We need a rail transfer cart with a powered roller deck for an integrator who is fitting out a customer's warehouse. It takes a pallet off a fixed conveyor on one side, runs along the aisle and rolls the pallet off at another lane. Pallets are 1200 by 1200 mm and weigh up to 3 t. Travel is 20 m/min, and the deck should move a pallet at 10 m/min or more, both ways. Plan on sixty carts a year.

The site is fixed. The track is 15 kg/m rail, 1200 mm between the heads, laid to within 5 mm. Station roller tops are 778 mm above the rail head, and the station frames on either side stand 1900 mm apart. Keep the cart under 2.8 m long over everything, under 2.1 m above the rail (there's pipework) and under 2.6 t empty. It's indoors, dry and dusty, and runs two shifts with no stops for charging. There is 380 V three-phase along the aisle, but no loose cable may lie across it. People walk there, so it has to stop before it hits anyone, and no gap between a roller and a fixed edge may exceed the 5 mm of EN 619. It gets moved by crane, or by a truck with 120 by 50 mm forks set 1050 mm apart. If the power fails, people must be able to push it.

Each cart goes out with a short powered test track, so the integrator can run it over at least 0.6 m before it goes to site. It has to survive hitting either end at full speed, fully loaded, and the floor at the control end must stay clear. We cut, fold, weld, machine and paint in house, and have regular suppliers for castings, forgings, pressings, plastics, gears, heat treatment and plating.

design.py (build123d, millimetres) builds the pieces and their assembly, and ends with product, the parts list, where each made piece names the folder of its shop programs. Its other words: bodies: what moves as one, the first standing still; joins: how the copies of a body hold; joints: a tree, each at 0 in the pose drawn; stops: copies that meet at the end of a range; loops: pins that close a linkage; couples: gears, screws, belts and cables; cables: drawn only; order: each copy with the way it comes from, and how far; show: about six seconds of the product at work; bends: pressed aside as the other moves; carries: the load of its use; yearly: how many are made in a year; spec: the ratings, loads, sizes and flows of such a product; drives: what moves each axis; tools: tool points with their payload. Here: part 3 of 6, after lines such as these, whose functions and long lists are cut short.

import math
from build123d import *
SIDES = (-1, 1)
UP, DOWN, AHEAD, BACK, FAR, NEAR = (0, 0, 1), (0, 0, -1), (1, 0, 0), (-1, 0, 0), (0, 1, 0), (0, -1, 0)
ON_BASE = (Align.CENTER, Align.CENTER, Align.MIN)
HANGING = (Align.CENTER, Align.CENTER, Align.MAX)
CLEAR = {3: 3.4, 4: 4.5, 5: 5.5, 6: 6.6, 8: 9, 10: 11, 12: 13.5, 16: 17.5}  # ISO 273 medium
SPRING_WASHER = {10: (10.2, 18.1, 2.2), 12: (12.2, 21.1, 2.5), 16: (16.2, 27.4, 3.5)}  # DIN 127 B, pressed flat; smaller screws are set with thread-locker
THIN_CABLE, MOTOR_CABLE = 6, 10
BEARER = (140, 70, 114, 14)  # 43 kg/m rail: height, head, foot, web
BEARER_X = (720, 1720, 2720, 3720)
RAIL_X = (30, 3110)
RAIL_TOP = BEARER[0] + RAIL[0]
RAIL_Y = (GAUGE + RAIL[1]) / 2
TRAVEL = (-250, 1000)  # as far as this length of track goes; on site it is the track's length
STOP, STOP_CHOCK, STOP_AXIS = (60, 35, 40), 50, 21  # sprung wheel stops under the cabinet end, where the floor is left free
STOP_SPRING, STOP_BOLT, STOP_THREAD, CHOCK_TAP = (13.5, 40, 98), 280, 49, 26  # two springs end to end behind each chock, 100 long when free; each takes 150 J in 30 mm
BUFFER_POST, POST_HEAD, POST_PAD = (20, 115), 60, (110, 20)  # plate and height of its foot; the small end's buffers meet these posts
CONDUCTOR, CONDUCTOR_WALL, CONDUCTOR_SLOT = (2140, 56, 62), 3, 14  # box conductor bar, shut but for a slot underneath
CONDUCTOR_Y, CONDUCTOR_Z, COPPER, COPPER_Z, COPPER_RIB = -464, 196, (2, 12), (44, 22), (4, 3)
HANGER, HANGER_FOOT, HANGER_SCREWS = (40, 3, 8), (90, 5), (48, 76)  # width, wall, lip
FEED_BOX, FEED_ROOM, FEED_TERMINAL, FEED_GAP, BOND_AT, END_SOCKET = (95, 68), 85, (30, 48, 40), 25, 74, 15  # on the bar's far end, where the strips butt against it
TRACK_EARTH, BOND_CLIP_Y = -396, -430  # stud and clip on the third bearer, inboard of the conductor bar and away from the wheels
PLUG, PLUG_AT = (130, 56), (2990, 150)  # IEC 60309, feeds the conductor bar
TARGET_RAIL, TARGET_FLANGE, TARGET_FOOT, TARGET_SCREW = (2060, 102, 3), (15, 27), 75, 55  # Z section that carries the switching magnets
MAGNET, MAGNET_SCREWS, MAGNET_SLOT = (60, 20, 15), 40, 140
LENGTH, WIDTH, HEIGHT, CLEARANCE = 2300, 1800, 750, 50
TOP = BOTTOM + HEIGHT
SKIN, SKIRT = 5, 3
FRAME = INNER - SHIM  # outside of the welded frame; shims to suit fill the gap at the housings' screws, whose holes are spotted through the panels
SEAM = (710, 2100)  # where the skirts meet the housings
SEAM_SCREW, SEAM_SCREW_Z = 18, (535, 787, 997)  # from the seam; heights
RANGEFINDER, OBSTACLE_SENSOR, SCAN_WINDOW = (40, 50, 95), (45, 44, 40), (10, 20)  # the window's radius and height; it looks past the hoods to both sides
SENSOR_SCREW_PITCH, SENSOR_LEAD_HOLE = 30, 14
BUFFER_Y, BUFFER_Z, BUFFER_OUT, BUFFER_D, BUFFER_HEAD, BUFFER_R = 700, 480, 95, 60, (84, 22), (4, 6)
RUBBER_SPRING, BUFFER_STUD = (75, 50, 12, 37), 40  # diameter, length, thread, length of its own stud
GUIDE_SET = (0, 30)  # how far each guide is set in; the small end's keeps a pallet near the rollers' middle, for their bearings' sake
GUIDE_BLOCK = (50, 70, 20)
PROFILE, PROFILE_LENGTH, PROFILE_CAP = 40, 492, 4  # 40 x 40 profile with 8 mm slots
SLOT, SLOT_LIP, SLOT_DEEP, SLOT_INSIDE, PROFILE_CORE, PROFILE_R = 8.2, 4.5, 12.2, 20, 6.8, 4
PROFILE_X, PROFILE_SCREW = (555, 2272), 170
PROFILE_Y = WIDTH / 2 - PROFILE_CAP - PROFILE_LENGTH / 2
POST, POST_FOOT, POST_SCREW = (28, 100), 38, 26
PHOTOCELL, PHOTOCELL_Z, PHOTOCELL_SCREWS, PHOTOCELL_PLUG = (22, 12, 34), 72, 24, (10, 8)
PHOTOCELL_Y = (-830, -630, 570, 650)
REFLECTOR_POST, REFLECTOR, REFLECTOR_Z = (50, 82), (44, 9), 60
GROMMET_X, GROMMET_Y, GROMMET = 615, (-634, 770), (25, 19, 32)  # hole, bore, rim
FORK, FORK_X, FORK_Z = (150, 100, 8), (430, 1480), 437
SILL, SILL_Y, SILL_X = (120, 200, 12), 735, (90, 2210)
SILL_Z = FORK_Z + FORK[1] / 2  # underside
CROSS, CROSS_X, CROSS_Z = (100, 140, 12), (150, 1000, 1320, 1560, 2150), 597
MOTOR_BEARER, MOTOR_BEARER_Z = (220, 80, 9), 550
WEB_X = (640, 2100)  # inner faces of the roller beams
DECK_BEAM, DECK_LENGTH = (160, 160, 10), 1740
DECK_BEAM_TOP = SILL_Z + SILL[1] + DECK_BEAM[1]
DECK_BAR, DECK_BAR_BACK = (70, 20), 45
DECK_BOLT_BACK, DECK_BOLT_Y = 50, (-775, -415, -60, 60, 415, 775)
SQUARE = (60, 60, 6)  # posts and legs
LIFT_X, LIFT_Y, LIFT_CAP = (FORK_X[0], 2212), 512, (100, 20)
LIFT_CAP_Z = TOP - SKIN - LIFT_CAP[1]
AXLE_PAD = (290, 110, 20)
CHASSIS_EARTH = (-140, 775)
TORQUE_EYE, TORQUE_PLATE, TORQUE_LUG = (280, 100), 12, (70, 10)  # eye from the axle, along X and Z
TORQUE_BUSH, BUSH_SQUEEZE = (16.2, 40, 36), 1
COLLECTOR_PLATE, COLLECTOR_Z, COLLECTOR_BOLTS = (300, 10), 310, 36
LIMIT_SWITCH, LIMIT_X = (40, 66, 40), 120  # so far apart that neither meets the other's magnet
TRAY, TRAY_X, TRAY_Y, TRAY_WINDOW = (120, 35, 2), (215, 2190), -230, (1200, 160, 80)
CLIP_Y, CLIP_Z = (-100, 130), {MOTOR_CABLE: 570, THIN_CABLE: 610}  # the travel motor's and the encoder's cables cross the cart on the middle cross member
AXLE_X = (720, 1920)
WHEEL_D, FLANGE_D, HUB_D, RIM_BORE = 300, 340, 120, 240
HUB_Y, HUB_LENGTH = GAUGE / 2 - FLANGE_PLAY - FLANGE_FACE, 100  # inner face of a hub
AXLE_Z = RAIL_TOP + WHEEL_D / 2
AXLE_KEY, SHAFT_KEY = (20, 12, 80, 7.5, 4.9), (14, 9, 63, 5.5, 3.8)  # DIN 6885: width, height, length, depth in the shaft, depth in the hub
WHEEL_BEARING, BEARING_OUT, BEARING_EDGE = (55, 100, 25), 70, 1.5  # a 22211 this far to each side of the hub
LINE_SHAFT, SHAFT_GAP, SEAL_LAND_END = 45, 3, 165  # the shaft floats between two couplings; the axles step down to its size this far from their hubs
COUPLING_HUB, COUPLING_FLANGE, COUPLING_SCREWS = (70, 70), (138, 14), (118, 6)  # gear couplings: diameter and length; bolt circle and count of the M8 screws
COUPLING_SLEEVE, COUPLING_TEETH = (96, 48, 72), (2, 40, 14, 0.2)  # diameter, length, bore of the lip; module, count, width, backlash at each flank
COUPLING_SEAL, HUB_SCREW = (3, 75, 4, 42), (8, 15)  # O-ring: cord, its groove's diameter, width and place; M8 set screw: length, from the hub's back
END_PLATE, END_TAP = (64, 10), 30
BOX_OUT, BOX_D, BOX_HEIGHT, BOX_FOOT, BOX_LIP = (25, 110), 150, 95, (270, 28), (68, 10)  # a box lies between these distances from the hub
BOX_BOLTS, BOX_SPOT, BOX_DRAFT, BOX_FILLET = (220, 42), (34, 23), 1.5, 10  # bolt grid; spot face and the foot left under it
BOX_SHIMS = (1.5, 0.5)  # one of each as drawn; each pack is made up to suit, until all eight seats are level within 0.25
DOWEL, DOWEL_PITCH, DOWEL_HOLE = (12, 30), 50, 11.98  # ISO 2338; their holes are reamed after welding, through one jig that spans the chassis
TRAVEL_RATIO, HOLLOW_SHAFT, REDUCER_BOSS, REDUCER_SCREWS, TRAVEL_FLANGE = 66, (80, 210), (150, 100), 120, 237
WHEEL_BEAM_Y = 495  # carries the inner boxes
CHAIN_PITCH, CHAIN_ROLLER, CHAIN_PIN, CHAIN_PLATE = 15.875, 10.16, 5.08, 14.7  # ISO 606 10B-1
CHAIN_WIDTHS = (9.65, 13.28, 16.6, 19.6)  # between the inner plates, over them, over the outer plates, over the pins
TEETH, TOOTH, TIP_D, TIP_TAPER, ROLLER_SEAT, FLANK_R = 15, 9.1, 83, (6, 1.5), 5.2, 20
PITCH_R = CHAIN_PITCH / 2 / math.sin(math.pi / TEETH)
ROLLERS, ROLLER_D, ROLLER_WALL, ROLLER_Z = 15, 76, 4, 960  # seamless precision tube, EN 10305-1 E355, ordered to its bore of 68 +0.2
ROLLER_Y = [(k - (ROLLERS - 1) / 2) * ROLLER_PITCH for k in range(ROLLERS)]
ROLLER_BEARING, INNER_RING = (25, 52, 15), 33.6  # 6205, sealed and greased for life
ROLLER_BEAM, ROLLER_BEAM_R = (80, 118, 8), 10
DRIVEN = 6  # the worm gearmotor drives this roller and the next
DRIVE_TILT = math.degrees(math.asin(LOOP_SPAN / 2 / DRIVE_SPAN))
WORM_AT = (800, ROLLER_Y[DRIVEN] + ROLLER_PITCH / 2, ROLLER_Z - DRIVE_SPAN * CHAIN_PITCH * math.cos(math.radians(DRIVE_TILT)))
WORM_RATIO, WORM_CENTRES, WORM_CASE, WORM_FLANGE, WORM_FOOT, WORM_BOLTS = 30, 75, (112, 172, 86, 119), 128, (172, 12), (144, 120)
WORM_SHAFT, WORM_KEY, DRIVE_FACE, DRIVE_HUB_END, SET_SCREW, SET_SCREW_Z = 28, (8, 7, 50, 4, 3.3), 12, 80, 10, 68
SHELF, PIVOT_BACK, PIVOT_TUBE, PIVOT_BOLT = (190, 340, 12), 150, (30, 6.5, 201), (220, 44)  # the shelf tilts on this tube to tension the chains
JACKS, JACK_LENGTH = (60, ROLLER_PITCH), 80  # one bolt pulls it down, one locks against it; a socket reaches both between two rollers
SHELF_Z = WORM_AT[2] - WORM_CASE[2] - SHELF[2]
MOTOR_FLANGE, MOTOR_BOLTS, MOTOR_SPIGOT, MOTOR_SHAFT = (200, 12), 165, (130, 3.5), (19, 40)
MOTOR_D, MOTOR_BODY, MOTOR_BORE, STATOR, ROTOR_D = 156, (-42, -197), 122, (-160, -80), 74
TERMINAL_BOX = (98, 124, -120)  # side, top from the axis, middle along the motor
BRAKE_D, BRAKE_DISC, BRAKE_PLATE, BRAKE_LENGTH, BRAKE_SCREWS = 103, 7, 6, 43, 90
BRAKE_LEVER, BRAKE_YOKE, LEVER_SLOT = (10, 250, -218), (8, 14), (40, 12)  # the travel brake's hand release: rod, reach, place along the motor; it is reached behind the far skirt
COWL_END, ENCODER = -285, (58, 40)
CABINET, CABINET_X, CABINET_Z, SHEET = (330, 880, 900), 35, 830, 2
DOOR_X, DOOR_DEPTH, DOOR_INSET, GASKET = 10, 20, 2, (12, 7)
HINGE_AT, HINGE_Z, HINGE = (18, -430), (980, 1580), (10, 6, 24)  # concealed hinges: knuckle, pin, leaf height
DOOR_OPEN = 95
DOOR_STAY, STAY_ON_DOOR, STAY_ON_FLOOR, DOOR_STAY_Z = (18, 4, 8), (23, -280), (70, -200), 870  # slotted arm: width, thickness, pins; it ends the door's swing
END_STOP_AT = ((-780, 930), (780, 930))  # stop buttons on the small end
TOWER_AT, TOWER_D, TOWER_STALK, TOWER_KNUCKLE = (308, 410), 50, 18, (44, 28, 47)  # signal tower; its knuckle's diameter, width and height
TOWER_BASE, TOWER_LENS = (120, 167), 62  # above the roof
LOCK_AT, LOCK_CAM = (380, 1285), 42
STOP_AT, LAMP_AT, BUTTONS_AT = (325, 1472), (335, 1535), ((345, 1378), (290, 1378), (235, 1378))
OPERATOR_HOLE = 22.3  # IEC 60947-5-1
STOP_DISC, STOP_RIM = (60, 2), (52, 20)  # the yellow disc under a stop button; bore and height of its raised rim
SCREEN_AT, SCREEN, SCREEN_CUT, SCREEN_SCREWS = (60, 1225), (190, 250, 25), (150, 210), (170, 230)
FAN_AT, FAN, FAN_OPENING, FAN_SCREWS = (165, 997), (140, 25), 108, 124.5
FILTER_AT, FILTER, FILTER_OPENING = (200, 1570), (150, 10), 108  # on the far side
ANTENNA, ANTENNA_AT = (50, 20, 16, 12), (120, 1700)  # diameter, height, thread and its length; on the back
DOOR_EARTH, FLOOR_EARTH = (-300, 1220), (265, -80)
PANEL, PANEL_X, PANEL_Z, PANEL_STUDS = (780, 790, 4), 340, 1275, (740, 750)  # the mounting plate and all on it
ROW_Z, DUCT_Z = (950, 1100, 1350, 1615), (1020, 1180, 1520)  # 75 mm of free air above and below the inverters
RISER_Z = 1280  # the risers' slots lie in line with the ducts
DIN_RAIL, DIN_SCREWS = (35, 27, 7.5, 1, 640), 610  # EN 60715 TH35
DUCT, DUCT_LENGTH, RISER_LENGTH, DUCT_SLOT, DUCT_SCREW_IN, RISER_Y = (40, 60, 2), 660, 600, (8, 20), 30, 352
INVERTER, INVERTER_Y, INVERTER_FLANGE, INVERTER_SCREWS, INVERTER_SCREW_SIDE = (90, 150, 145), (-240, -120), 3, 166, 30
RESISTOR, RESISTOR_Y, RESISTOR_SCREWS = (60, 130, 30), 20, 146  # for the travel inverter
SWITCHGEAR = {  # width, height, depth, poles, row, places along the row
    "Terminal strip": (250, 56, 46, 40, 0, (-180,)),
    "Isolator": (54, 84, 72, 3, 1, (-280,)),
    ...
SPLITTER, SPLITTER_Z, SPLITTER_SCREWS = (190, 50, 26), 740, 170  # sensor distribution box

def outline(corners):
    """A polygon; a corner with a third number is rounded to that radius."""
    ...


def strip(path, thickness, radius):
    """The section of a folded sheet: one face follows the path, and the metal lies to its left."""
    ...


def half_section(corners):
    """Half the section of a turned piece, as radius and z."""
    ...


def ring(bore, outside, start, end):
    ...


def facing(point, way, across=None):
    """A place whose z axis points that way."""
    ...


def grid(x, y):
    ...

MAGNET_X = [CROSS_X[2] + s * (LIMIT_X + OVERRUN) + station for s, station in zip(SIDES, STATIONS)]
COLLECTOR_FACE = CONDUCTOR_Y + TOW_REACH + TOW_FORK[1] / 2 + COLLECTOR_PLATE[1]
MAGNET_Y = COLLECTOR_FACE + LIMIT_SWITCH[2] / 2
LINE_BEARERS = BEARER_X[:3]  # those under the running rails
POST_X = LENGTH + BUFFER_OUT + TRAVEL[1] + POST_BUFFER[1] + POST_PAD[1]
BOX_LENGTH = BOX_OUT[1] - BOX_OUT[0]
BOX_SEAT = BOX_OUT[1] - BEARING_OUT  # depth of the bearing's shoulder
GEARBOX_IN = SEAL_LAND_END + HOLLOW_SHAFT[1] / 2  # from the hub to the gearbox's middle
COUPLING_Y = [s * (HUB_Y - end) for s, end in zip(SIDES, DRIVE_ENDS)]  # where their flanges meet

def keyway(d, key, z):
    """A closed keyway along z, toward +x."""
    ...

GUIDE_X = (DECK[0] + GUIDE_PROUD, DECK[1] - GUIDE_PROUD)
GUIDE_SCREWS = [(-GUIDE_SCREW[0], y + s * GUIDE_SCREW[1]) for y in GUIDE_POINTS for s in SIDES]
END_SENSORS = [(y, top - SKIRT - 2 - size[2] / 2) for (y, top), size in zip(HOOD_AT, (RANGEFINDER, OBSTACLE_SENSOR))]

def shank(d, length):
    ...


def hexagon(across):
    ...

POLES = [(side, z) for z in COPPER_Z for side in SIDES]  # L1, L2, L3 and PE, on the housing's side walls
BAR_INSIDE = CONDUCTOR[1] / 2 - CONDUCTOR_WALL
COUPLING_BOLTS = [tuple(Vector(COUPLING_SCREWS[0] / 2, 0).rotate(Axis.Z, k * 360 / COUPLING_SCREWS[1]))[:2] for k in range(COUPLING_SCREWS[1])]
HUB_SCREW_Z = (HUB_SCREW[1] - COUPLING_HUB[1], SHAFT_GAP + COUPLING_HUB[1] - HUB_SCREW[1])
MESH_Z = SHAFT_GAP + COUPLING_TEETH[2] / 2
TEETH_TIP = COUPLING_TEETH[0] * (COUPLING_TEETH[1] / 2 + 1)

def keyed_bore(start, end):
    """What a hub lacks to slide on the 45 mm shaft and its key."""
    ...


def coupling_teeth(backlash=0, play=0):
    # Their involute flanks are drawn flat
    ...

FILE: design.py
def make_coupling_hub():
    hub, length = COUPLING_HUB
    with BuildPart() as geared:
        with Locations((0, 0, SHAFT_GAP)):
            Cylinder(hub / 2, length, align=ON_BASE)
        extrude(Pos(0, 0, SHAFT_GAP) * coupling_teeth(), COUPLING_TEETH[2], dir=UP)
        with BuildSketch(Plane.XZ):
            with Locations((0, MESH_Z)):
                Rectangle(2 * TEETH_TIP, COUPLING_TEETH[2], align=(Align.MIN, Align.CENTER))
                Circle(TEETH_TIP - 0.02, mode=Mode.SUBTRACT)
        revolve(axis=Axis.Z, mode=Mode.SUBTRACT)  # the tips lie on a sphere, which centres the hub in its sleeve
        add(keyed_bore(SHAFT_GAP, SHAFT_GAP + length), mode=Mode.SUBTRACT)
        with Locations(facing((hub / 2, 0, HUB_SCREW_Z[1]), AHEAD)):
            Hole(8 / 2, (hub - LINE_SHAFT) / 2)  # M8
    return geared.part


def make_coupling_sleeve():
    (outside, length, lip), (flange, thickness), (_, groove, wide, seal) = COUPLING_SLEEVE, COUPLING_FLANGE, COUPLING_SEAL
    with BuildPart() as sleeve:
        revolve(half_section([(lip / 2, 0), (flange / 2, 0), (flange / 2, thickness), (outside / 2, thickness, 2), (outside / 2, length, 4), (lip / 2, length)]), Axis.Z)
        extrude(coupling_teeth(COUPLING_TEETH[3], 0.01), 2 * MESH_Z + SHAFT_GAP, dir=UP, mode=Mode.SUBTRACT)
        revolve(ring(COUPLING_HUB[0], groove, seal - wide / 2, seal + wide / 2), Axis.Z, mode=Mode.SUBTRACT)
        with Locations(*COUPLING_BOLTS):
            Hole(CLEAR[8] / 2)
    return sleeve.part


def make_coupling_seal():
    """Drawn free: the groove squeezes it on the hub by a sixth."""
    cord, groove = COUPLING_SEAL[:2]
    with BuildPart() as seal:
        Torus((COUPLING_HUB[0] + groove) / 4, cord / 2)
    return seal.part


def make_roller_bearing_outer_ring():
    with BuildPart() as outer:
        revolve(ring(INNER_RING + 0.1, ROLLER_BEARING[1], 0, ROLLER_BEARING[2]), Axis.Z)
        chamfer(outer.edges().filter_by(GeomType.CIRCLE).sort_by(SortBy.RADIUS)[-2:], 0.3)
    return outer.part


def make_roller_bearing_inner_ring():
    with BuildPart() as inner:
        revolve(ring(ROLLER_BEARING[0], INNER_RING, 0, ROLLER_BEARING[2]), Axis.Z)
    return inner.part


def chain_pins(span, phase):
    """Clockwise from the top of the sprocket at the origin; the other sprocket lies along +x."""
    pins, side = [], span + TEETH / 2
    for k in range(round(2 * side)):
        back, s = divmod(k + phase, side)
        pin = Vector(min(s, span) * CHAIN_PITCH - span * CHAIN_PITCH / 2, 0) + Vector(0, PITCH_R).rotate(Axis.Z, -max(s - span, 0) * 360 / TEETH)
        pins.append(pin.rotate(Axis.Z, 180 * back) + Vector(span * CHAIN_PITCH / 2, 0))
    return pins


def make_chain(span, phase=0):
    pins = chain_pins(span, phase)
    links = [Location((a + b) / 2, math.degrees(math.atan2(b.Y - a.Y, b.X - a.X))) for a, b in zip(pins, pins[1:] + pins[:1])]
    with BuildPart() as chain:
        with Locations(*pins):
            Cylinder(CHAIN_ROLLER / 2, CHAIN_WIDTHS[0])
        for row, plate in enumerate((CHAIN_PLATE, CHAIN_PLATE - 1.5)):
            inside, outside = CHAIN_WIDTHS[row : row + 2]
            with BuildSketch(Plane.XY.offset(inside / 2), Plane.XY.offset(-outside / 2)):
                with Locations(*links[row::2]):
                    SlotCenterToCenter(CHAIN_PITCH, plate)
            extrude(amount=(outside - inside) / 2)
        with Locations(*pins):
            Cylinder(CHAIN_PIN / 2, CHAIN_WIDTHS[3])
    return chain.part


def make_torque_bush():
    # Its inner steel sleeve, which the bolt clamps, is drawn as one with the rubber
    bore, outside, length = TORQUE_BUSH
    with BuildPart() as bush:
        revolve(ring(bore, outside + BUSH_SQUEEZE, -length / 2, length / 2), Axis.Z)
        chamfer(bush.edges().filter_by(GeomType.CIRCLE).sort_by(SortBy.RADIUS)[-2:], 2)
    return bush.part


def make_rubber_spring():
    diameter, length, stud, reach = RUBBER_SPRING
    with BuildPart() as spring:
        revolve(half_section([(0, 0), (diameter / 2, 0), (diameter / 2, 3), (diameter / 2 - 3, length / 2, length), (diameter / 2, length - 3), (diameter / 2, length), (0, length)]), Axis.Z)
        revolve(shank(stud, reach), Axis.Z)
        with Locations((0, 0, length)):
            Hole(stud / 2, stud + 2)
    return spring.part


def make_buffer_stud():
    with BuildPart() as stud:
        Cylinder(RUBBER_SPRING[2] / 2, BUFFER_STUD, align=HANGING)
    return stud.part


def make_grommet():
    hole, bore, rim = (d / 2 for d in GROMMET)
    with BuildPart() as grommet:
        revolve(half_section([(bore, 3, 1), (rim, 3, 2), (rim, 0), (hole, 0), (hole, -SKIN), (hole + 1.5, -SKIN), (hole - 1, -SKIN - 3), (bore, -SKIN - 3)]), Axis.Z)
    return grommet.part


def make_tray_grommet():
    """Edges the window in the cable tray."""
    (length, width), t = TRAY_WINDOW[1:], TRAY[2]
    with BuildPart() as grommet:
        for grow, start, height in ((8, t, 2), (0, 0, t), (2, -2, 2)):
            with BuildSketch(Plane.XY.offset(start)):
                SlotOverall(length + grow, width + grow)
                SlotOverall(length - 5, width - 5, mode=Mode.SUBTRACT)
            extrude(amount=height)
    return grommet.part


def make_profile_cap():
    # The crush ribs of its pin are drawn as a plain pin
    with BuildPart() as cap:
        with BuildSketch():
            RectangleRounded(PROFILE, PROFILE, PROFILE_R)
        extrude(amount=PROFILE_CAP)
        Cylinder(PROFILE_CORE / 2 + 0.04, 10, align=HANGING)
    return cap.part


# ================================================================ bought: brake motor, flange at z = 0 and shaft along +z
JOURNAL, SHIELD = 20, 14
BRAKE_FACE = MOTOR_BODY[1]
FAN_Z = BRAKE_FACE - BRAKE_LENGTH - 8
MOTOR_GLAND = (TERMINAL_BOX[0] / 2 + 12, 100)  # its tip, across and out from the axis


def make_motor_housing():
    (front, back), (side, top, middle) = MOTOR_BODY, TERMINAL_BOX
    with BuildPart() as housing:
        with BuildSketch(Plane.XY.offset(front - SHIELD)):
            Circle(MOTOR_D / 2 - 10)
            with PolarLocations(MOTOR_D / 2 - 6, 24):
                Rectangle(12, 3)
        extrude(amount=back - front + 2 * SHIELD)
        revolve(half_section([(0, MOTOR_SPIGOT[1]), (MOTOR_SPIGOT[0] / 2, MOTOR_SPIGOT[1]), (MOTOR_SPIGOT[0] / 2, 0), (MOTOR_FLANGE[0] / 2, 0), (MOTOR_FLANGE[0] / 2, -MOTOR_FLANGE[1]),
                              (55, -MOTOR_FLANGE[1], 8), (55, front, 5), (MOTOR_D / 2 - 2, front, 5), (MOTOR_D / 2 - 2, front - SHIELD), (0, front - SHIELD)]), Axis.Z)
        with Locations((0, 0, back)):
            Cylinder(MOTOR_D / 2 - 2, SHIELD, align=ON_BASE)
        with Locations((0, top, middle)):
            Box(side, top - MOTOR_BORE / 2 + 8, side, align=(Align.CENTER, Align.MAX, Align.CENTER))
            Box(side + 4, 8, side + 4, align=(Align.CENTER, Align.MAX, Align.CENTER))
        with Locations(facing((-MOTOR_GLAND[0], MOTOR_GLAND[1], middle), AHEAD)):
            Cylinder(11, 14, align=ON_BASE)
        with BuildSketch(Plane.XY.offset(-MOTOR_FLANGE[1])):
            with PolarLocations(MOTOR_BOLTS / 2, 4, 45):
                RegularPolygon(8, 6, major_radius=False)  # heads of the M10 flange bolts
        extrude(amount=-6.4)
        with Locations((0, 0, back + SHIELD)):
            Cylinder(MOTOR_BORE / 2, front - back - 2 * SHIELD, align=ON_BASE, mode=Mode.SUBTRACT)
        Hole(JOURNAL / 2 + 0.03)
    return housing.part


def make_motor_stator():
    low, high, bore = *STATOR, ROTOR_D / 2 + 0.4
    with BuildPart() as stator:
        revolve(half_section([(bore, low), (bore + 4, low), (bore + 4, low - 19, 6), (MOTOR_BORE / 2 - 4, low - 19, 6), (MOTOR_BORE / 2 - 4, low), (MOTOR_BORE / 2, low), (MOTOR_BORE / 2, high),
                              (MOTOR_BORE / 2 - 4, high), (MOTOR_BORE / 2 - 4, high + 19, 6), (bore + 4, high + 19, 6), (bore + 4, high), (bore, high)]), Axis.Z)
    return stator.part


def make_motor_rotor():
    (low, high), front, back, journal = STATOR, MOTOR_BODY[0] - SHIELD - 0.2, MOTOR_BODY[1] + SHIELD + 0.2, JOURNAL / 2
    with BuildPart() as rotor:
        revolve(half_section([(0, MOTOR_SHAFT[1]), (MOTOR_SHAFT[0] / 2, MOTOR_SHAFT[1]), (MOTOR_SHAFT[0] / 2, 4), (journal, 4), (journal, front), (journal + 4, front), (journal + 4, high), (ROTOR_D / 2, high), (ROTOR_D / 2, low),
                              (journal + 4, low), (journal + 4, back), (journal, back), (journal, COWL_END + 8), (5, COWL_END + 8), (5, COWL_END - 15), (0, COWL_END - 15)]), Axis.Z)
        with Locations((0, 0, 7)):
            Box(6, MOTOR_SHAFT[0] / 2 + 2.5, 30, align=(Align.CENTER, Align.MIN, Align.MIN))  # key
    return rotor.part


def make_brake_disc():
    with BuildPart() as disc:
        revolve(half_section([(JOURNAL / 2, BRAKE_FACE - 0.1), (39, BRAKE_FACE - 0.1), (39, BRAKE_FACE - BRAKE_DISC), (15, BRAKE_FACE - BRAKE_DISC), (15, BRAKE_FACE - 20), (JOURNAL / 2, BRAKE_FACE - 20)]), Axis.Z)
    return disc.part


def make_brake_plate():
    """Drawn released, against the coil."""
    start = BRAKE_FACE - BRAKE_DISC - 0.2
    with BuildPart() as plate:
        revolve(ring(32, BRAKE_D - 1, start - BRAKE_PLATE, start), Axis.Z)
        with Locations((0, 0, start)), PolarLocations(BRAKE_SCREWS / 2, 3, 90):
            Hole(4.6, BRAKE_PLATE)
    return plate.part


def make_brake_coil():
    start = BRAKE_FACE - BRAKE_DISC - 0.2 - BRAKE_PLATE
    with BuildPart() as coil:
        revolve(ring(32, BRAKE_D, BRAKE_FACE - BRAKE_LENGTH, start), Axis.Z)
        with Locations((0, 0, BRAKE_FACE)), PolarLocations(BRAKE_SCREWS / 2, 3, 90):
            Cylinder(4.5, BRAKE_LENGTH + 4, align=HANGING)
    return coil.part


def make_brake_lever():
    """A yoke on the coil's housing, and its handle: pulled back and latched, it holds the brake off."""
    # Its two pull rods and its latch are not drawn
    (rod, reach, z), (wall, width) = BRAKE_LEVER, BRAKE_YOKE
    with BuildPart() as lever:
        revolve(ring(BRAKE_D, BRAKE_D + 2 * wall, z - width / 2, z + width / 2), Axis.Z)
        split(bisect_by=Plane.XZ.offset(-width))
        with Locations(facing((0, -(BRAKE_D + wall) / 2, z), NEAR)):
            Cylinder(rod / 2, reach - (BRAKE_D + wall) / 2, align=ON_BASE)
        with Locations(facing((0, -reach, z), FAR)):
            Cylinder(rod, 6 * rod, align=ON_BASE)  # grip
    return lever.part


def make_motor_fan():
    with BuildPart() as fan:
        with BuildSketch(Plane.XY.offset(FAN_Z)):
            Circle(20)
            with PolarLocations(42, 7):
                Rectangle(48, 3)
            Circle(JOURNAL / 2, mode=Mode.SUBTRACT)
        extrude(amount=-24)
    return fan.part


def make_motor_cowl():
    outside, mouth = MOTOR_D / 2, MOTOR_BODY[1] + SHIELD - 2
    with BuildPart() as cowl:
        revolve(half_section([(6, COWL_END), (outside, COWL_END, 8), (outside, mouth), (outside - 2, mouth), (outside - 2, COWL_END + 2, 6), (6, COWL_END + 2)]), Axis.Z)
        with BuildSketch(Plane.XY.offset(COWL_END)):
            with PolarLocations(50, 16):
                SlotOverall(32, 7)
        extrude(amount=2, mode=Mode.SUBTRACT)
    return cowl.part


def make_slotted_cowl():
    with BuildPart() as cowl:
        add(make_motor_cowl())
        with BuildSketch(Plane.XZ):
            with Locations((0, BRAKE_LEVER[2] - (LEVER_SLOT[0] - LEVER_SLOT[1]) / 2)):
                SlotOverall(*LEVER_SLOT, rotation=90)  # for the brake's hand release
        extrude(amount=MOTOR_D / 2 + 1, mode=Mode.SUBTRACT)
    return cowl.part


def make_encoder():
    with BuildPart() as encoder:
        revolve(half_section([(5.1, COWL_END), (ENCODER[0] / 2, COWL_END), (ENCODER[0] / 2, COWL_END - ENCODER[1], 3), (0, COWL_END - ENCODER[1]), (0, COWL_END - 18), (5.1, COWL_END - 18)]), Axis.Z)
    return encoder.part


# ================================================================ bought: gearboxes; their teeth are not drawn
def motor_bell(neck):
    """The flange that a motor bolts to, at z = 0, and its neck toward the gears."""
    return half_section([(0, MOTOR_SPIGOT[1]), (MOTOR_SPIGOT[0] / 2, MOTOR_SPIGOT[1]), (MOTOR_SPIGOT[0] / 2, 0), (MOTOR_FLANGE[0] / 2, 0), (MOTOR_FLANGE[0] / 2, MOTOR_FLANGE[1]), (neck[0] + 12, MOTOR_FLANGE[1], 6), (neck[0], neck[1]), (0, neck[1])])


def input_shaft(rest):
    """A gearbox's input, whose sleeve takes the motor's keyed shaft."""
    with BuildPart() as shaft:
        revolve(half_section([(0, MOTOR_SHAFT[1]), (MOTOR_SHAFT[0] / 2, MOTOR_SHAFT[1]), (MOTOR_SHAFT[0] / 2, 5), (17, 5), *rest]), Axis.Z)
        Box(6, MOTOR_SHAFT[0] / 2 + 2.8, MOTOR_SHAFT[1], align=(Align.CENTER, Align.MIN, Align.MIN), mode=Mode.SUBTRACT)
    return shaft.part


TRAVEL_MOTOR = facing((TRAVEL_FLANGE, 0, 0), BACK, DOWN)
WORM_MOTOR = facing((0, -WORM_FLANGE, WORM_CENTRES), FAR, UP)


def make_travel_gear_case():
    radius, nose, half, wall = 98, 165, 90, 10
    with BuildPart() as case:
        extrude(Plane.XZ * outline([(-radius, -radius, radius - 1), (nose, -radius, 25), (nose, radius, 25), (-radius, radius, radius - 1)]), half, both=True)
        Cylinder(REDUCER_BOSS[0] / 2, 2 * REDUCER_BOSS[1], rotation=(90, 0, 0))
        revolve(TRAVEL_MOTOR * motor_bell((56, TRAVEL_FLANGE - nose + 1)), Axis.X)
        inside = radius - wall
        extrude(Plane.XZ * outline([(-inside, -inside, inside - 1), (nose - 25, -inside, 15), (nose - 25, inside, 15), (-inside, inside, inside - 1)]), half - 16, both=True, mode=Mode.SUBTRACT)
        Cylinder(HOLLOW_SHAFT[0] / 2 + 0.03, HOLLOW_SHAFT[1], rotation=(90, 0, 0), mode=Mode.SUBTRACT)
        with Locations(TRAVEL_MOTOR):
            Cylinder(17.05, TRAVEL_FLANGE / 2, align=ON_BASE, mode=Mode.SUBTRACT)
        with Locations(facing((0, REDUCER_BOSS[1], 0), FAR)), PolarLocations(REDUCER_SCREWS / 2, 4, 45):
            Hole(12 / 2, 22)
    return case.part

def make_travel_gear_output():
    hub, half = HOLLOW_SHAFT[0] / 2, HOLLOW_SHAFT[1] / 2
    with BuildPart() as output:
        revolve(half_section([(0, -half), (hub, -half), (hub, -73.8), (hub + 5, -73.8), (hub + 5, 15), (50, 15), (85, 25), (85, 45), (hub + 5, 50), (hub + 5, 73.8), (hub, 73.8), (hub, half), (0, half)]), Axis.Z)
        add(keyed_bore(-half, half), mode=Mode.SUBTRACT)
    return output.part


def make_travel_gear_input():
    with BuildPart() as pinion:
        add(input_shaft([(17, TRAVEL_FLANGE - 87), (24, TRAVEL_FLANGE - 85), (14, TRAVEL_FLANGE - 50), (0, TRAVEL_FLANGE - 50)]))
    return pinion.part


def make_roller_gear_case():
    width, length, below, above = WORM_CASE
    with BuildPart() as case:
        extrude(Plane.YZ * outline([(-length / 2, -below, 6), (length / 2, -below, 6), (length / 2, above, 20), (-length / 2, above, 20)]), width / 2, both=True)
        with BuildSketch(Plane.XY.offset(-below)):
            RectangleRounded(WORM_FOOT[0], WORM_BOLTS[1] + 30, 10)
            with Locations(*grid(*WORM_BOLTS)):
                Circle(CLEAR[10] / 2, mode=Mode.SUBTRACT)
        extrude(amount=WORM_FOOT[1])
        revolve(WORM_MOTOR * motor_bell((40, WORM_FLANGE - length / 2 + 1)), Axis((0, 0, WORM_CENTRES), FAR))
        with Locations(*[(x, 0, above) for x in range(-42, 43, 14)]):
            Box(6, length - 30, 16, mode=Mode.SUBTRACT)  # cooling ribs
        Cylinder(74, 70, rotation=(0, 90, 0), mode=Mode.SUBTRACT)
        Cylinder(17.55, width, rotation=(0, 90, 0), mode=Mode.SUBTRACT)
        with Locations(WORM_MOTOR):
            Cylinder(17.05, WORM_FLANGE + length / 2 - 10, align=ON_BASE, mode=Mode.SUBTRACT)
    return case.part


WORM_KEY_Z = DRIVE_HUB_END - 4 - WORM_KEY[2] / 2


def make_roller_gear_output():
    middle, shaft = WORM_AT[0] - WEB_X[0], WORM_SHAFT / 2 - 0.01
    with BuildPart() as output:
        revolve(half_section([(0, DRIVE_FACE), (shaft - 1, DRIVE_FACE), (shaft, DRIVE_FACE + 1), (shaft, DRIVE_HUB_END), (17.5, DRIVE_HUB_END), (17.5, middle - 34.8), (28, middle - 34.8), (28, middle - 16), (59, middle - 16), (59, middle + 16),
                              (28, middle + 16), (28, middle + 34.8), (17.5, middle + 34.8), (17.5, middle + WORM_CASE[0] / 2), (0, middle + WORM_CASE[0] / 2)]), Axis.Z)
        add(keyway(WORM_SHAFT, WORM_KEY, WORM_KEY_Z), mode=Mode.SUBTRACT)
    return output.part


def make_roller_gear_input():
    end = WORM_FLANGE + WORM_CASE[1] / 2 - 10.2
    with BuildPart() as worm:
        add(input_shaft([(17, WORM_FLANGE - 50), (15, WORM_FLANGE - 48), (15, WORM_FLANGE + 48), (17, WORM_FLANGE + 50), (17, end), (0, end)]))
    return worm.part


# ================================================================ bought: sensors; z = 0 is the face that they are screwed to
def make_photocell():
    """Y points down its post, toward the lead."""
    length, width, height = PHOTOCELL
    with BuildPart() as cell:
        with BuildSketch():
            RectangleRounded(length, height, 3)
        extrude(amount=width)
        with Locations(facing((length / 2, 4, width / 2), AHEAD)):
            Cylinder(4.5, 1.5, align=ON_BASE)  # lens
        with Locations(facing((0, height / 2, width / 2), FAR)):
            Cylinder(PHOTOCELL_PLUG[0] / 2, PHOTOCELL_PLUG[1], align=ON_BASE)  # keyed M8 plug; it comes off and drops through the grommet before the top is lifted
        with Locations(*[facing((0, s * PHOTOCELL_SCREWS / 2, 0), DOWN) for s in SIDES]):
            Hole(3 / 2, 8)
    return cell.part


def make_reflector():
    with BuildPart() as reflector:
        with BuildSketch():
            RectangleRounded(REFLECTOR[0], REFLECTOR[0], 3)
        extrude(amount=REFLECTOR[1])
        with Locations(*[facing((s * SENSOR_SCREW_PITCH / 2, 0, 0), DOWN) for s in SIDES]):
            Hole(3 / 2, 8)
    return reflector.part


def end_sensor(depth, width, height):
    with BuildPart() as sensor:
        with BuildSketch():
            RectangleRounded(width, height, 5)
        extrude(amount=depth)
        with Locations(*[facing((s * SENSOR_SCREW_PITCH / 2, 0, 0), DOWN) for s in SIDES]):
            Hole(5 / 2, 13)
    return sensor.part


def make_rangefinder():
    depth, _, height = RANGEFINDER
    with BuildPart() as sensor:
        add(end_sensor(*RANGEFINDER))
        with Locations(*[(0, s * height / 4, depth) for s in SIDES]):
            Hole(height / 5, 2)  # sender and receiver
    return sensor.part


def make_obstacle_sensor():
    with BuildPart() as sensor:
        add(end_sensor(*OBSTACLE_SENSOR))
        with Locations(facing((0, 0, OBSTACLE_SENSOR[0]), FAR)):
            Cylinder(*SCAN_WINDOW)
    return sensor.part


def make_limit_switch():
    with BuildPart() as switch:
        with BuildSketch():
            RectangleRounded(*LIMIT_SWITCH[:2], 4)
            with GridLocations(0, SENSOR_SCREW_PITCH, 1, 2):
                Circle(CLEAR[5] / 2, mode=Mode.SUBTRACT)
        extrude(amount=LIMIT_SWITCH[2])
    return switch.part


PORT_Y, PORT_Z, PORT = (-60, -20, 20, 60), (-12, 12), (16, 12)


def make_sensor_box():
    with BuildPart() as box:
        with BuildSketch():
            RectangleRounded(*SPLITTER[:2], 8)
            with GridLocations(SPLITTER_SCREWS, 0, 2, 1):
                Circle(CLEAR[5] / 2, mode=Mode.SUBTRACT)
        extrude(amount=SPLITTER[2])
        with Locations(*[(y, z, SPLITTER[2]) for y in PORT_Y for z in PORT_Z]):
            Cylinder(PORT[0] / 2, PORT[1], align=ON_BASE)  # keyed M12 sockets
    return box.part


# ================================================================ bought: in and on the cabinet
def make_din_rail():
    width, base, height, t, length = DIN_RAIL
    with BuildPart() as rail:
        extrude(Plane.YZ * strip([(-width / 2, height - t), (-base / 2, height - t), (-base / 2, 0), (base / 2, 0), (base / 2, height - t), (width / 2, height - t)], t, 0.5), length / 2, both=True)
        with GridLocations(DIN_SCREWS, 0, 2, 1):
            Hole(CLEAR[4] / 2)
    return rail.part


def make_rail_unit(name):
    """A unit that hooks over the lips of a TH35 rail, with screw terminals above and below."""
    width, height, depth, poles = SWITCHGEAR[name][:4]
    hat, base, rise, t, _ = DIN_RAIL
    shoulder, nose = max(44, depth - 22), height / 2 - 16
    half = [(0, rise), (hat / 2, rise), (hat / 2, rise - t), (base / 2 + 1.5, rise - t), (base / 2 + 1.5, 3), (height / 2, 3), (height / 2, shoulder), (nose, shoulder), (nose, depth), (0, depth)]
    with BuildPart() as unit:
        extrude(Plane.YZ * outline(half[1:-1] + [(-y, z) for y, z in half[-2:0:-1]]), width / 2, both=True)
        with Locations((0, 0, shoulder)), GridLocations(width / poles, height - 16, poles, 2):
            Hole(min(3, width / poles / 3), 6)
        with Locations((0, 0, depth)):
            Box(width - 10, 8, 3, align=ON_BASE)  # handle, lamps or label
    return unit.part


def make_duct(length):
    (width, height, t), (slot, pitch) = DUCT, DUCT_SLOT
    with BuildPart() as duct:
        Box(length, width, height, align=ON_BASE)
        with Locations((0, 0, t)):
            Box(length, width - 2 * t, height, align=ON_BASE, mode=Mode.SUBTRACT)
        with Locations((0, 0, 10)), GridLocations(pitch, 0, 2 * ((length - pitch) // (2 * pitch)) + 1, 1):
            Box(slot, width, height - 16, align=ON_BASE, mode=Mode.SUBTRACT)
        with GridLocations(length - 2 * DUCT_SCREW_IN, 0, 2, 1):
            Hole(CLEAR[4] / 2)
    return duct.part


def make_duct_lid(length):
    width, height, t = DUCT
    with BuildPart() as lid:
        with Locations((0, 0, height)):
            Box(length, width, t, align=ON_BASE)
            Box(length, width - 2 * t, t, align=HANGING)
    return lid.part


def make_inverter():
    width, height, depth = INVERTER
    with BuildPart() as inverter:
        Box(width, height, depth, align=ON_BASE)
        chamfer(inverter.edges().group_by(Axis.Z)[-1], 4)
        Box(width, INVERTER_SCREWS + 10, INVERTER_FLANGE, align=ON_BASE)
        with Locations((0, 0, 5)), GridLocations(12, 0, 2, 1), GridLocations(48, 0, 2, 1):
            Box(6, height, 40, align=ON_BASE, mode=Mode.SUBTRACT)  # air ways of the heat sink
        with Locations((0, height / 5, depth)):
            Box(60, 50, 4, align=ON_BASE)  # keypad
        with Locations(*[(-s * INVERTER_SCREW_SIDE, s * INVERTER_SCREWS / 2, INVERTER_FLANGE) for s in SIDES]):
            Hole(CLEAR[4] / 2, INVERTER_FLANGE)
    return inverter.part


def make_braking_resistor():
    width, height, depth = RESISTOR
    with BuildPart() as resistor:
        Box(width, height, depth, align=ON_BASE)
        chamfer(resistor.edges().group_by(Axis.Z)[-1].filter_by(Axis.Y), 4)
        Box(width, RESISTOR_SCREWS + 10, INVERTER_FLANGE, align=ON_BASE)
        with Locations((0, 0, INVERTER_FLANGE)), GridLocations(0, RESISTOR_SCREWS, 1, 2):
            Hole(CLEAR[4] / 2, INVERTER_FLANGE)
    return resistor.part


def make_tower_base():
    """Stud, foot, folding knuckle, stalk and the buzzer's housing."""
    radius, stalk, (knuckle, wide, height), (low, high) = TOWER_D / 2, TOWER_STALK / 2, TOWER_KNUCKLE, TOWER_BASE
    with BuildPart() as base:
        revolve(half_section([(0, -14), (11, -14), (11, 0), (radius, 0), (radius, 6, 3), (stalk + 3, 8, 3), (stalk + 3, height), (stalk, height), (stalk, low - 8, 4), (radius, low, 4), (radius, high), (0, high)]), Axis.Z)
        with Locations(facing((0, 0, height), FAR)):
            Cylinder(knuckle / 2, wide)
            Cylinder(6, wide + 8)  # its clamping screw
    return base.part


def make_tower_lens(dome=0):
    with BuildPart() as lens:
        revolve(half_section([(0, 0), (TOWER_D / 2 - 1, 0), (TOWER_D / 2 - 1, 3), (TOWER_D / 2, 3), (TOWER_D / 2, TOWER_LENS, *([dome] if dome else [])), (0, TOWER_LENS)]), Axis.Z)
    return lens.part


def make_operator_barrel():
    with BuildPart() as operator:
        revolve(half_section([(0, -22), (10, -22), (10, -14), (11, -14), (11, 0), (14.75, 0), (14.75, 11, 2), (11.3, 11), (11.3, 4), (0, 4)]), Axis.Z)
    return operator.part


def make_operator_cap(proud):
    with BuildPart() as cap:
        revolve(half_section([(0, 4), (11.25, 4), (11.25, 11 + proud, 2), (0, 11 + proud)]), Axis.Z)
    return cap.part


def make_stop_head():
    with BuildPart() as head:
        revolve(half_section([(0, 4), (11.25, 4), (11.25, 18), (20, 20), (20, 32, 7), (0, 34)]), Axis.Z)
    return head.part


def make_stop_disc():
    with BuildPart() as disc:
        revolve(ring(OPERATOR_HOLE, STOP_DISC[0], 0, STOP_DISC[1]), Axis.Z)
        revolve(ring(STOP_RIM[0], STOP_DISC[0], 0, STOP_RIM[1]), Axis.Z)
        fillet(disc.edges().group_by(Axis.Z)[-1], 1.5)
    return disc.part


CONTACTS = (30, 38, 32)


def make_contact_block():
    with BuildPart() as block:
        with Locations((0, 0, -16)):
            Box(*CONTACTS, align=HANGING)
            Hole(10, 6)
    return block.part


def make_lock_barrel():
    with BuildPart() as lock:
        revolve(half_section([(7.05, -20), (11, -20), (11, 0), (14, 0), (13, 3), (9, 3), (9, 1), (7.05, 1)]), Axis.Z)
    return lock.part


CAM_GRIP = CABINET_X + SHEET - DOOR_X + 0.1


def make_lock_plug():
    with BuildPart() as plug:
        revolve(half_section([(0, -CAM_GRIP), (7, -CAM_GRIP), (7, 1.1), (8.8, 1.1), (8.8, 3), (0, 3)]), Axis.Z)
        with Locations((0, 0, -CAM_GRIP)):
            Box(8, 8, 3, align=HANGING)
        with Locations((0, 0, 3)):
            Box(3, 10, 8, align=HANGING, mode=Mode.SUBTRACT)
    return plug.part


def make_lock_cam():
    """Its flanks and its tip are ramps, which draw the door onto the gasket."""
    with BuildPart() as cam:
        with BuildSketch(Plane.YZ.offset(-10)):
            with Locations((0, -CAM_GRIP)):
                Polygon((-6, 0), (-14, -3), (-14, -4), (14, -4), (14, -3), (6, 0), align=None)
        extrude(amount=LOCK_CAM + 10)
        extrude(Plane.XZ * outline([(LOCK_CAM - 8, -CAM_GRIP), (LOCK_CAM, -CAM_GRIP - 3), (LOCK_CAM, -CAM_GRIP)]), 14, both=True, mode=Mode.SUBTRACT)
        with Locations((0, 0, -20.1)):
            Cylinder(9, CAM_GRIP - 17.1, align=HANGING)
            Hole(7, CAM_GRIP - 20.1)
        with Locations((0, 0, -CAM_GRIP)):
            Box(8, 8, 4, align=HANGING, mode=Mode.SUBTRACT)
    return cam.part


def make_hinge_frame_leaf():
    knuckle, pin, height = HINGE
    reach = CABINET_X - HINGE_AT[0]
    with BuildPart() as leaf:
        extrude(outline([(-4, 0), (4, 0), (4, 16, 2), (reach - 2.5, 16), (reach - 2.5, 6), (reach, 6), (reach, 24), (-4, 24, 6)]), height, dir=DOWN)
        Cylinder(knuckle / 2, height, align=HANGING)
        Cylinder(pin / 2 - 0.03, height - 4, align=ON_BASE)
    return leaf.part


def make_hinge_door_leaf():
    knuckle, pin, height = HINGE
    with BuildPart() as leaf:
        extrude(outline([(DOOR_X + SHEET - HINGE_AT[0], -2), (0, -2), (0, 22), (DOOR_X + SHEET - HINGE_AT[0], 22)]), height, dir=UP)
        Cylinder(knuckle / 2, height, align=ON_BASE)
        Hole(pin / 2)
    return leaf.part


STAY_LINE = Vector(STAY_ON_FLOOR) - Vector(STAY_ON_DOOR)
STAY_OPEN = Vector(STAY_ON_FLOOR) - Vector(HINGE_AT) - (Vector(STAY_ON_DOOR) - Vector(HINGE_AT)).rotate(Axis.Z, DOOR_OPEN)
STAY_PLAY = 0.2


def make_door_stay_arm():
    """Turns on the door's pin at the origin; the end of its slot meets the floor's pin when the door is open."""
    (width, t, pin), start, end = DOOR_STAY, STAY_LINE.length - 10, STAY_OPEN.length - STAY_PLAY / 2
    with BuildPart() as arm:
        with BuildSketch():
            SlotCenterPoint((end / 2 + 2, 0), (0, 0), width)
            SlotCenterPoint(((start + end) / 2, 0), (end, 0), pin + STAY_PLAY, mode=Mode.SUBTRACT)
            Circle((pin + STAY_PLAY) / 2, mode=Mode.SUBTRACT)
        extrude(amount=t)
    return arm.part


def make_door_stay_bracket():
    """An angle on the door, with the pin that the arm is riveted on; z = 0 is the arm's underside."""
    (width, t, pin), door = DOOR_STAY, DOOR_X + SHEET - STAY_ON_DOOR[0]
    shelf = t + STAY_PLAY
    with BuildPart() as bracket:
        extrude(Plane.XZ * strip([(door, 40), (door, shelf), (width / 2, shelf)], 3, 2), 30, both=True)
        revolve(half_section([(0, -3), (pin - 1, -3), (pin - 1, 0), (pin / 2, 0), (pin / 2, shelf), (0, shelf)]), Axis.Z)
    return bracket.part


def make_door_stay_pin():
    """Stands on the cabinet's floor; the arm lifts off it with the door."""
    (width, t, pin), floor = DOOR_STAY, CABINET_Z + SHEET - DOOR_STAY_Z
    with BuildPart() as post:
        revolve(half_section([(0, floor), (25, floor), (25, floor + 3), (width / 2, floor + 3, 3), (width / 2, 0), (pin / 2, 0), (pin / 2, 4 * t), (pin / 2 - 2, 4 * t + 3), (0, 4 * t + 3)]), Axis.Z)
    return post.part


def make_gasket():
    with BuildPart() as gasket:
        with BuildSketch():
            RectangleRounded(CABINET[1] - 1, CABINET[2] - 1, 4)
            RectangleRounded(CABINET[1] - 2 * GASKET[0], CABINET[2] - 2 * GASKET[0], 2, mode=Mode.SUBTRACT)
        extrude(amount=GASKET[1])
    return gasket.part


GLASS, GLASS_DOWN, SCREEN_DEEP = (160, 165, 2), 30, 36


def make_screen_case():
    with BuildPart() as case:
        with BuildSketch():
            RectangleRounded(*SCREEN[:2], 8)
        extrude(amount=SCREEN[2])
        chamfer(case.edges().group_by(Axis.Z)[-1], 3)
        Box(SCREEN_CUT[0] - 3, SCREEN_CUT[1] - 3, SCREEN_DEEP, align=HANGING)
        with Locations((0, -GLASS_DOWN, SCREEN[2])):
            Box(*GLASS, align=HANGING, mode=Mode.SUBTRACT)
        with Locations(*[facing((x, y, 0), DOWN) for x, y in grid(*SCREEN_SCREWS)]):
            Hole(4 / 2, 10)
    return case.part


def make_touch_panel():
    with BuildPart() as glass:
        with Locations((0, -GLASS_DOWN, SCREEN[2])):
            Box(*GLASS, align=HANGING)
    return glass.part


def make_fan_frame():
    """With its finger guard, which lies on the wall."""
    side, depth = FAN
    with BuildPart() as frame:
        with BuildSketch():
            RectangleRounded(side, side, 6)
            with Locations(*grid(FAN_SCREWS, FAN_SCREWS)):
                Circle(4 / 2, mode=Mode.SUBTRACT)
        extrude(amount=depth + 3)
        with Locations((0, 0, 3)):
            Cylinder(side / 2 - 3, depth, align=ON_BASE, mode=Mode.SUBTRACT)
        with GridLocations(FAN_OPENING / 2, 10, 2, 10):
            Box(FAN_OPENING / 2 - 12, 5, 3, align=ON_BASE, mode=Mode.SUBTRACT)
    return frame.part


def make_fan_rotor():
    with BuildPart() as rotor:
        with Locations((0, 0, 3)):
            Cylinder(5, 3, align=ON_BASE)
        with Locations((0, 0, 4 + FAN[1] / 2)):
            Cylinder(24, FAN[1] - 3)
            with PolarLocations(41, 7):
                Box(42, 26, 2, rotation=(40, 0, 0))
    return rotor.part


def make_filter():
    side, depth = FILTER
    with BuildPart() as louvre:
        with BuildSketch():
            RectangleRounded(side, side, 6)
        extrude(amount=depth)
        chamfer(louvre.edges().group_by(Axis.Z)[-1], 3)
        with Locations((0, 0, depth / 2)), GridLocations(0, 12, 1, 8):
            Box(FILTER_OPENING, 5, 3 * depth, rotation=(35, 0, 0), mode=Mode.SUBTRACT)
        with Locations(*[facing((x, y, 0), DOWN) for x, y in grid(FAN_SCREWS, FAN_SCREWS)]):
            Hole(4 / 2, 9)
    return louvre.part


def make_antenna():
    diameter, height, stud, reach = ANTENNA
    with BuildPart() as antenna:
        revolve(half_section([(0, -reach), (stud / 2, -reach), (stud / 2, 0), (diameter / 2, 0), (diameter / 2, height, 10), (0, height)]), Axis.Z)
    return antenna.part


def make_gland():
    with BuildPart() as gland:
        extrude(hexagon(25), 6.5, dir=UP)
        extrude(Pos(0, 0, 10) * hexagon(25), 10, dir=UP)
        revolve(half_section([(0, -9), (10, -9), (10, 20), (12, 20), (12, 27, 4.5), (0, 27)]), Axis.Z)
        Hole(6.2)
    return gland.part


# ================================================================ where every copy stands
def across_cart(point):
    """A place for a piece drawn along z that lies along the cart, with its x toward the far side."""
    return facing(point, AHEAD, FAR)


def toward_front(point):
    """A place on a face that looks at the cabinet end, with y upward."""
    return facing(point, BACK, NEAR)


def upright_plate(point):
    """A place for a plate that stands along the cart, with y upward."""
    return facing(point, NEAR, AHEAD)


def outward(x, y, z, side):
    return facing((x, side * y, z), (0, side, 0), (-side, 0, 0))


def within(frames, *places):
    return [frame * place for frame in frames for place in places]


def lifted(z):
    return Pos(0, 0, z)


def over_washers(seats, d):
    return within(seats, lifted(SPRING_WASHER[d][2]))


ENDS = (Rot(0, 0, 0), Rot(0, 0, 180))
WHEEL_AT = [(x, s) for x in AXLE_X for s in SIDES]
WHEELS = [facing((x, s * HUB_Y, AXLE_Z), (0, s, 0)) for x, s in WHEEL_AT]
OUTER_BOXES = [outward(x, HUB_Y + HUB_LENGTH + BOX_OUT[1], AXLE_Z, s) for x, s in WHEEL_AT]
INNER_BOXES = [outward(x, BOX_OUT[1] - HUB_Y, AXLE_Z, -s) for x, s in WHEEL_AT]
BOXES, SHUT_BOXES, OPEN_BOXES = OUTER_BOXES + INNER_BOXES, OUTER_BOXES + INNER_BOXES[2:], INNER_BOXES[:2]
BOX_FEET = within(BOXES, facing((0, BOX_HEIGHT, -BOX_LENGTH / 2), FAR))
BOX_BOLT_SEATS = within(BOX_FEET, *[facing((x, y, -BOX_SPOT[1]), DOWN) for x, y in grid(*BOX_BOLTS)])
END_BOLT_SEATS = within(SHUT_BOXES, lifted(WHEEL_BEARING[2] - BOX_SEAT + END_PLATE[1]))
GEARBOX_AT = Vector(AXLE_X[0], HUB_Y - GEARBOX_IN, AXLE_Z)
COUPLINGS = [facing((AXLE_X[0], y, AXLE_Z), (0, -s, 0)) for s, y in zip(SIDES, COUPLING_Y)]
KEY_FLOOR = LINE_SHAFT / 2 - SHAFT_KEY[3]
ARM_Y = GEARBOX_AT.Y + REDUCER_BOSS[1] + TORQUE_PLATE
ARM_SEATS = within([facing((AXLE_X[0], ARM_Y, AXLE_Z), FAR)], *PolarLocations(REDUCER_SCREWS / 2, 4, 45).local_locations)
EYE = Vector(AXLE_X[0] + TORQUE_EYE[0], ARM_Y - TORQUE_PLATE / 2, AXLE_Z + TORQUE_EYE[1])
EYE_GRIP = TORQUE_BUSH[2] / 2 + TORQUE_LUG[1]
MOTORS = {"Travel": Pos(GEARBOX_AT) * TRAVEL_MOTOR, "Roller": Pos(WORM_AT) * WORM_MOTOR}
BUFFERS = [toward_front((SILL_X[0], s * BUFFER_Y, BUFFER_Z)) for s in SIDES] + [across_cart((SILL_X[1], s * BUFFER_Y, BUFFER_Z)) for s in SIDES]
COLLECTOR_AT = Vector(CROSS_X[2], CONDUCTOR_Y, CONDUCTOR_Z)
FORK_AT = upright_plate((COLLECTOR_AT.X, COLLECTOR_FACE - COLLECTOR_PLATE[1], COLLECTOR_Z))
BAR_ENDS = [Pos(BEARER_X[1] + s * CONDUCTOR[0] / 2, CONDUCTOR_Y, CONDUCTOR_Z + CONDUCTOR[2] / 2) for s in SIDES]
LIMITS = [facing((COLLECTOR_AT.X + s * LIMIT_X, COLLECTOR_FACE, COLLECTOR_Z), FAR) for s in SIDES]
MAGNETS = [Pos(x, MAGNET_Y, BEARER[0] + TARGET_RAIL[1]) for x in MAGNET_X]
ON_END_WALLS = [toward_front((0, *at)) for at in END_SENSORS] + [across_cart((LENGTH, *END_SENSORS[1]))]
SENSOR_BOX = toward_front((WEB_X[0] - DECK_BEAM[0], 0, SPLITTER_Z))
STOP_REACH = math.sqrt((WHEEL_D / 2) ** 2 - (WHEEL_D / 2 - STOP[2]) ** 2)  # from an axle to where its wheel meets a stop
CHOCKS = [Pos(AXLE_X[0] + TRAVEL[0] - STOP_REACH, s * RAIL_Y, RAIL_TOP) for s in SIDES]
WHEEL_STOPS = within(CHOCKS, Pos(-STOP_CHOCK - 2 * STOP_SPRING[2], 0, 0))
POST_PADS = [toward_front((POST_X, s * BUFFER_Y, BUFFER_Z)) for s in SIDES]
CLIP_FACE = CROSS_X[2] - CROSS[0] / 2
CLIPS = {d: [facing((CLIP_FACE, y, z), BACK, UP) for y in CLIP_Y] for d, z in CLIP_Z.items()}
CLIPS[THIN_CABLE].append(Pos(BEARER_X[2], BOND_CLIP_Y, BEARER[0]))

HALF_TOOTH = Rot(0, 0, 180 / TEETH)
STAGGERED = [(k + (k > DRIVEN)) % 2 for k in range(ROLLERS)]  # a loop spans half a pitch more than whole links, so neighbours stand half a tooth apart
CHAIN_ENDS = [across_cart((WEB_X[0], y, ROLLER_Z)) for y in ROLLER_Y]
IDLE_ENDS = [toward_front((WEB_X[1], y, ROLLER_Z)) for y in ROLLER_Y]
ROLLER_ENDS = [end for pair in zip(CHAIN_ENDS, IDLE_ENDS) for end in pair]
LOOPS = [k for k in range(ROLLERS - 1) if k != DRIVEN]  # each joins roller k to the next
DRIVE_SHAFT = across_cart((WEB_X[0], *WORM_AT[1:])) * HALF_TOOTH
DRIVE_PHASE = (DRIVE_TILT - 90) * TEETH / 360 % 1
BEAMS = [Pos(x, 0, DECK_BEAM_TOP) * end for x, end in zip(WEB_X, ENDS)]
DECK_BOLT_SEATS = within(BEAMS, *[Pos(-DECK_BOLT_BACK, y, DECK_BAR[1] + ROLLER_BEAM[2]) for y in DECK_BOLT_Y])
GEARMOTOR_SEATS = [Pos(WORM_AT[0] + x, WORM_AT[1] + y, SHELF_Z + SHELF[2] + WORM_FOOT[1]) for x, y in grid(*WORM_BOLTS)]
JACK_AT = [Pos(WORM_AT[0] + s * JACKS[0] / 2, WORM_AT[1] + JACKS[1], z) for s, z in zip(SIDES, (SHELF_Z + SHELF[2], MOTOR_BEARER_Z + MOTOR_BEARER[2] + JACK_LENGTH))]

GUIDES = [Pos(x, 0, TOP + GUIDE_BLOCK[2]) * end for x, end in zip(GUIDE_X, ENDS)]
GUIDE_SEATS = within(GUIDES, *[Pos(x, y, SKIN) for x, y in GUIDE_SCREWS])
SET_GUIDES = [guide * Pos(inward, 0, 0) for guide, inward in zip(GUIDES, GUIDE_SET)]
LUGS = [Pos(SEAM[0] - SEAM_SCREW, s * FRAME, TOP - SKIN) * end for s, end in zip(SIDES, ENDS)]
SEAM_X = [x + s * SEAM_SCREW for x, s in zip(SEAM, SIDES)]
PROFILES = [facing((x, s * PROFILE_Y, TOP + PROFILE / 2), FAR) for x in PROFILE_X for s in SIDES]
POSTS = [Pos(PROFILE_X[0], y, TOP + PROFILE) * ENDS[1] for y in PHOTOCELL_Y]
REFLECTOR_POSTS = [Pos(PROFILE_X[1] - POST_SCREW, y + PHOTOCELL[1] / 2, TOP + PROFILE) for y in PHOTOCELL_Y[2:]]
POST_SEATS = within(POSTS, Pos(0, POST_SCREW, 0)) + within(REFLECTOR_POSTS, Pos(POST_SCREW, 0, 0))

DOOR_INSIDE, CABINET_BACK = DOOR_X + SHEET, CABINET_X + CABINET[0] - SHEET
STOP_DISCS = [toward_front((DOOR_X, *STOP_AT))] + [across_cart((LENGTH, *at)) for at in END_STOP_AT]
STOPS = within(STOP_DISCS, lifted(STOP_DISC[1]))
OPERATORS = [toward_front((DOOR_X, *at)) for at in (LAMP_AT, *BUTTONS_AT)]
TOWER = Pos(*TOWER_AT, CABINET_Z + CABINET[2])
LOCK = facing((DOOR_X, *LOCK_AT), BACK, FAR)
FAN_WALL = facing((FAN_AT[0], SHEET - CABINET[1] / 2, FAN_AT[1]), FAR)
FILTER_WALL = facing((FILTER_AT[0], CABINET[1] / 2, FILTER_AT[1]), FAR)
DUCTS = [toward_front((PANEL_X, 0, z)) for z in DUCT_Z]
RISERS = [facing((PANEL_X, s * RISER_Y, RISER_Z), BACK, UP) for s in SIDES]
STUD_AT = [(y, PANEL_Z + z) for y, z in grid(*PANEL_STUDS)]
EARTH_STUDS = [Pos(*FLOOR_EARTH, CABINET_Z + SHEET), across_cart((DOOR_INSIDE, *DOOR_EARTH)), toward_front((WEB_X[0] - DECK_BEAM[0], *CHASSIS_EARTH)), Pos(BEARER_X[2], TRACK_EARTH, BEARER[0])]
MOTOR_FIXED = ("motor housing", "motor stator", "brake plate", "brake coil", "motor cowl")
MOTOR_TURNING = ("motor rotor", "brake disc", "motor fan", "gear input")

AT = {
    # test track
    "Bearer": [Pos(x, 0, 0) for x in BEARER_X[:2]],
    "End bearer": [Pos(x, 0, 0) for x in BEARER_X[2:]],
    "Running rail": [Pos(RAIL_X[0], s * RAIL_Y, BEARER[0]) for s in SIDES],
    "Wheel stop": WHEEL_STOPS,
    "Stop spring": within(WHEEL_STOPS, *[facing((k * STOP_SPRING[2], 0, STOP_AXIS), AHEAD) for k in (0, 1)]),
    "Stop chock": CHOCKS,
    "Stop bolt": within(WHEEL_STOPS, facing((-STOP[0], 0, STOP_AXIS), BACK)),
    "Buffer post": [upright_plate(pad.position) for pad in POST_PADS],
    "Post pad": POST_PADS,
    "Post buffer": within(POST_PADS, lifted(POST_PAD[1])),
    "Conductor hanger": [Pos(x, CONDUCTOR_Y, BEARER[0]) for x in LINE_BEARERS],
    "Conductor screw": [Pos(x, CONDUCTOR_Y - y, BEARER[0] + HANGER_FOOT[1]) for x in LINE_BEARERS for y in HANGER_SCREWS],
    "Conductor housing": [Pos(BEARER_X[1], CONDUCTOR_Y, CONDUCTOR_Z)],
    "Conductor": [Pos(BEARER_X[1], CONDUCTOR_Y + side * (BAR_INSIDE - COPPER[0] / 2), CONDUCTOR_Z + z) for side, z in POLES],
    "Conductor cap": [BAR_ENDS[0] * ENDS[1]],
    "Feed box": BAR_ENDS[1:],
    "Feed terminal": [BAR_ENDS[1] * Pos(FEED_GAP + FEED_TERMINAL[0] / 2, 0, 0)],
    "Target rail": [Pos(BEARER_X[1], MAGNET_Y, BEARER[0])],
    "Target screw": [Pos(x, MAGNET_Y + TARGET_SCREW, BEARER[0] + TARGET_RAIL[2]) for x in LINE_BEARERS],
    "Switching magnet": MAGNETS,
    "Magnet screw": within(MAGNETS, *[Pos(s * MAGNET_SCREWS / 2, 0, MAGNET[2]) for s in SIDES]),
    "Magnet nut": within(MAGNETS, *[facing((s * MAGNET_SCREWS / 2, 0, -TARGET_RAIL[2]), DOWN) for s in SIDES]),
    "Mains plug": [facing((*PLUG_AT, PLUG[1] / 2), FAR)],
    # chassis
    "Fork tube": [Pos(x, 0, FORK_Z) for x in FORK_X],
    "Sill": [Pos(SILL_X[0], s * SILL_Y, SILL_Z + SILL[1] / 2) for s in SIDES],
    "Cross member": [Pos(x, 0, CROSS_Z) for x in CROSS_X],
    "Wheel beam": [Pos(x - CROSS[0] / 2, s * WHEEL_BEAM_Y, SILL_Z + SILL[1] / 2) for x in (CROSS_X[1], CROSS_X[4]) for s in SIDES],
    "Motor bearer": [facing((WORM_AT[0], 0, MOTOR_BEARER_Z), UP, FAR)],
    "Deck beam": within(BEAMS, Pos(-DECK_BEAM[0] / 2, 0, -DECK_BEAM[1] / 2)),
    "Deck bar": within(BEAMS, Pos(-DECK_BAR_BACK, 0, 0)),
    "Front post": [Pos(LIFT_X[0], s * LIFT_Y, SILL_Z) for s in SIDES],
    "Post tie": [across_cart((LIFT_X[0] + SQUARE[0] / 2, s * LIFT_Y, DECK_BEAM_TOP - DECK_BEAM[1] / 2)) for s in SIDES],
    "Rear post": [Pos(LIFT_X[1], s * LIFT_Y, DECK_BEAM_TOP) for s in SIDES],
    "Lifting cap": [Pos(x, s * LIFT_Y, LIFT_CAP_Z) for x in LIFT_X for s in SIDES],
    "Axle pad": within(BOX_FEET, lifted(sum(BOX_SHIMS))),
    "Dowel": within(BOX_FEET, *[Pos(0, s * DOWEL_PITCH / 2, sum(BOX_SHIMS) + AXLE_PAD[2] - DOWEL[1]) for s in SIDES]),
    "Buffer pad": BUFFERS,
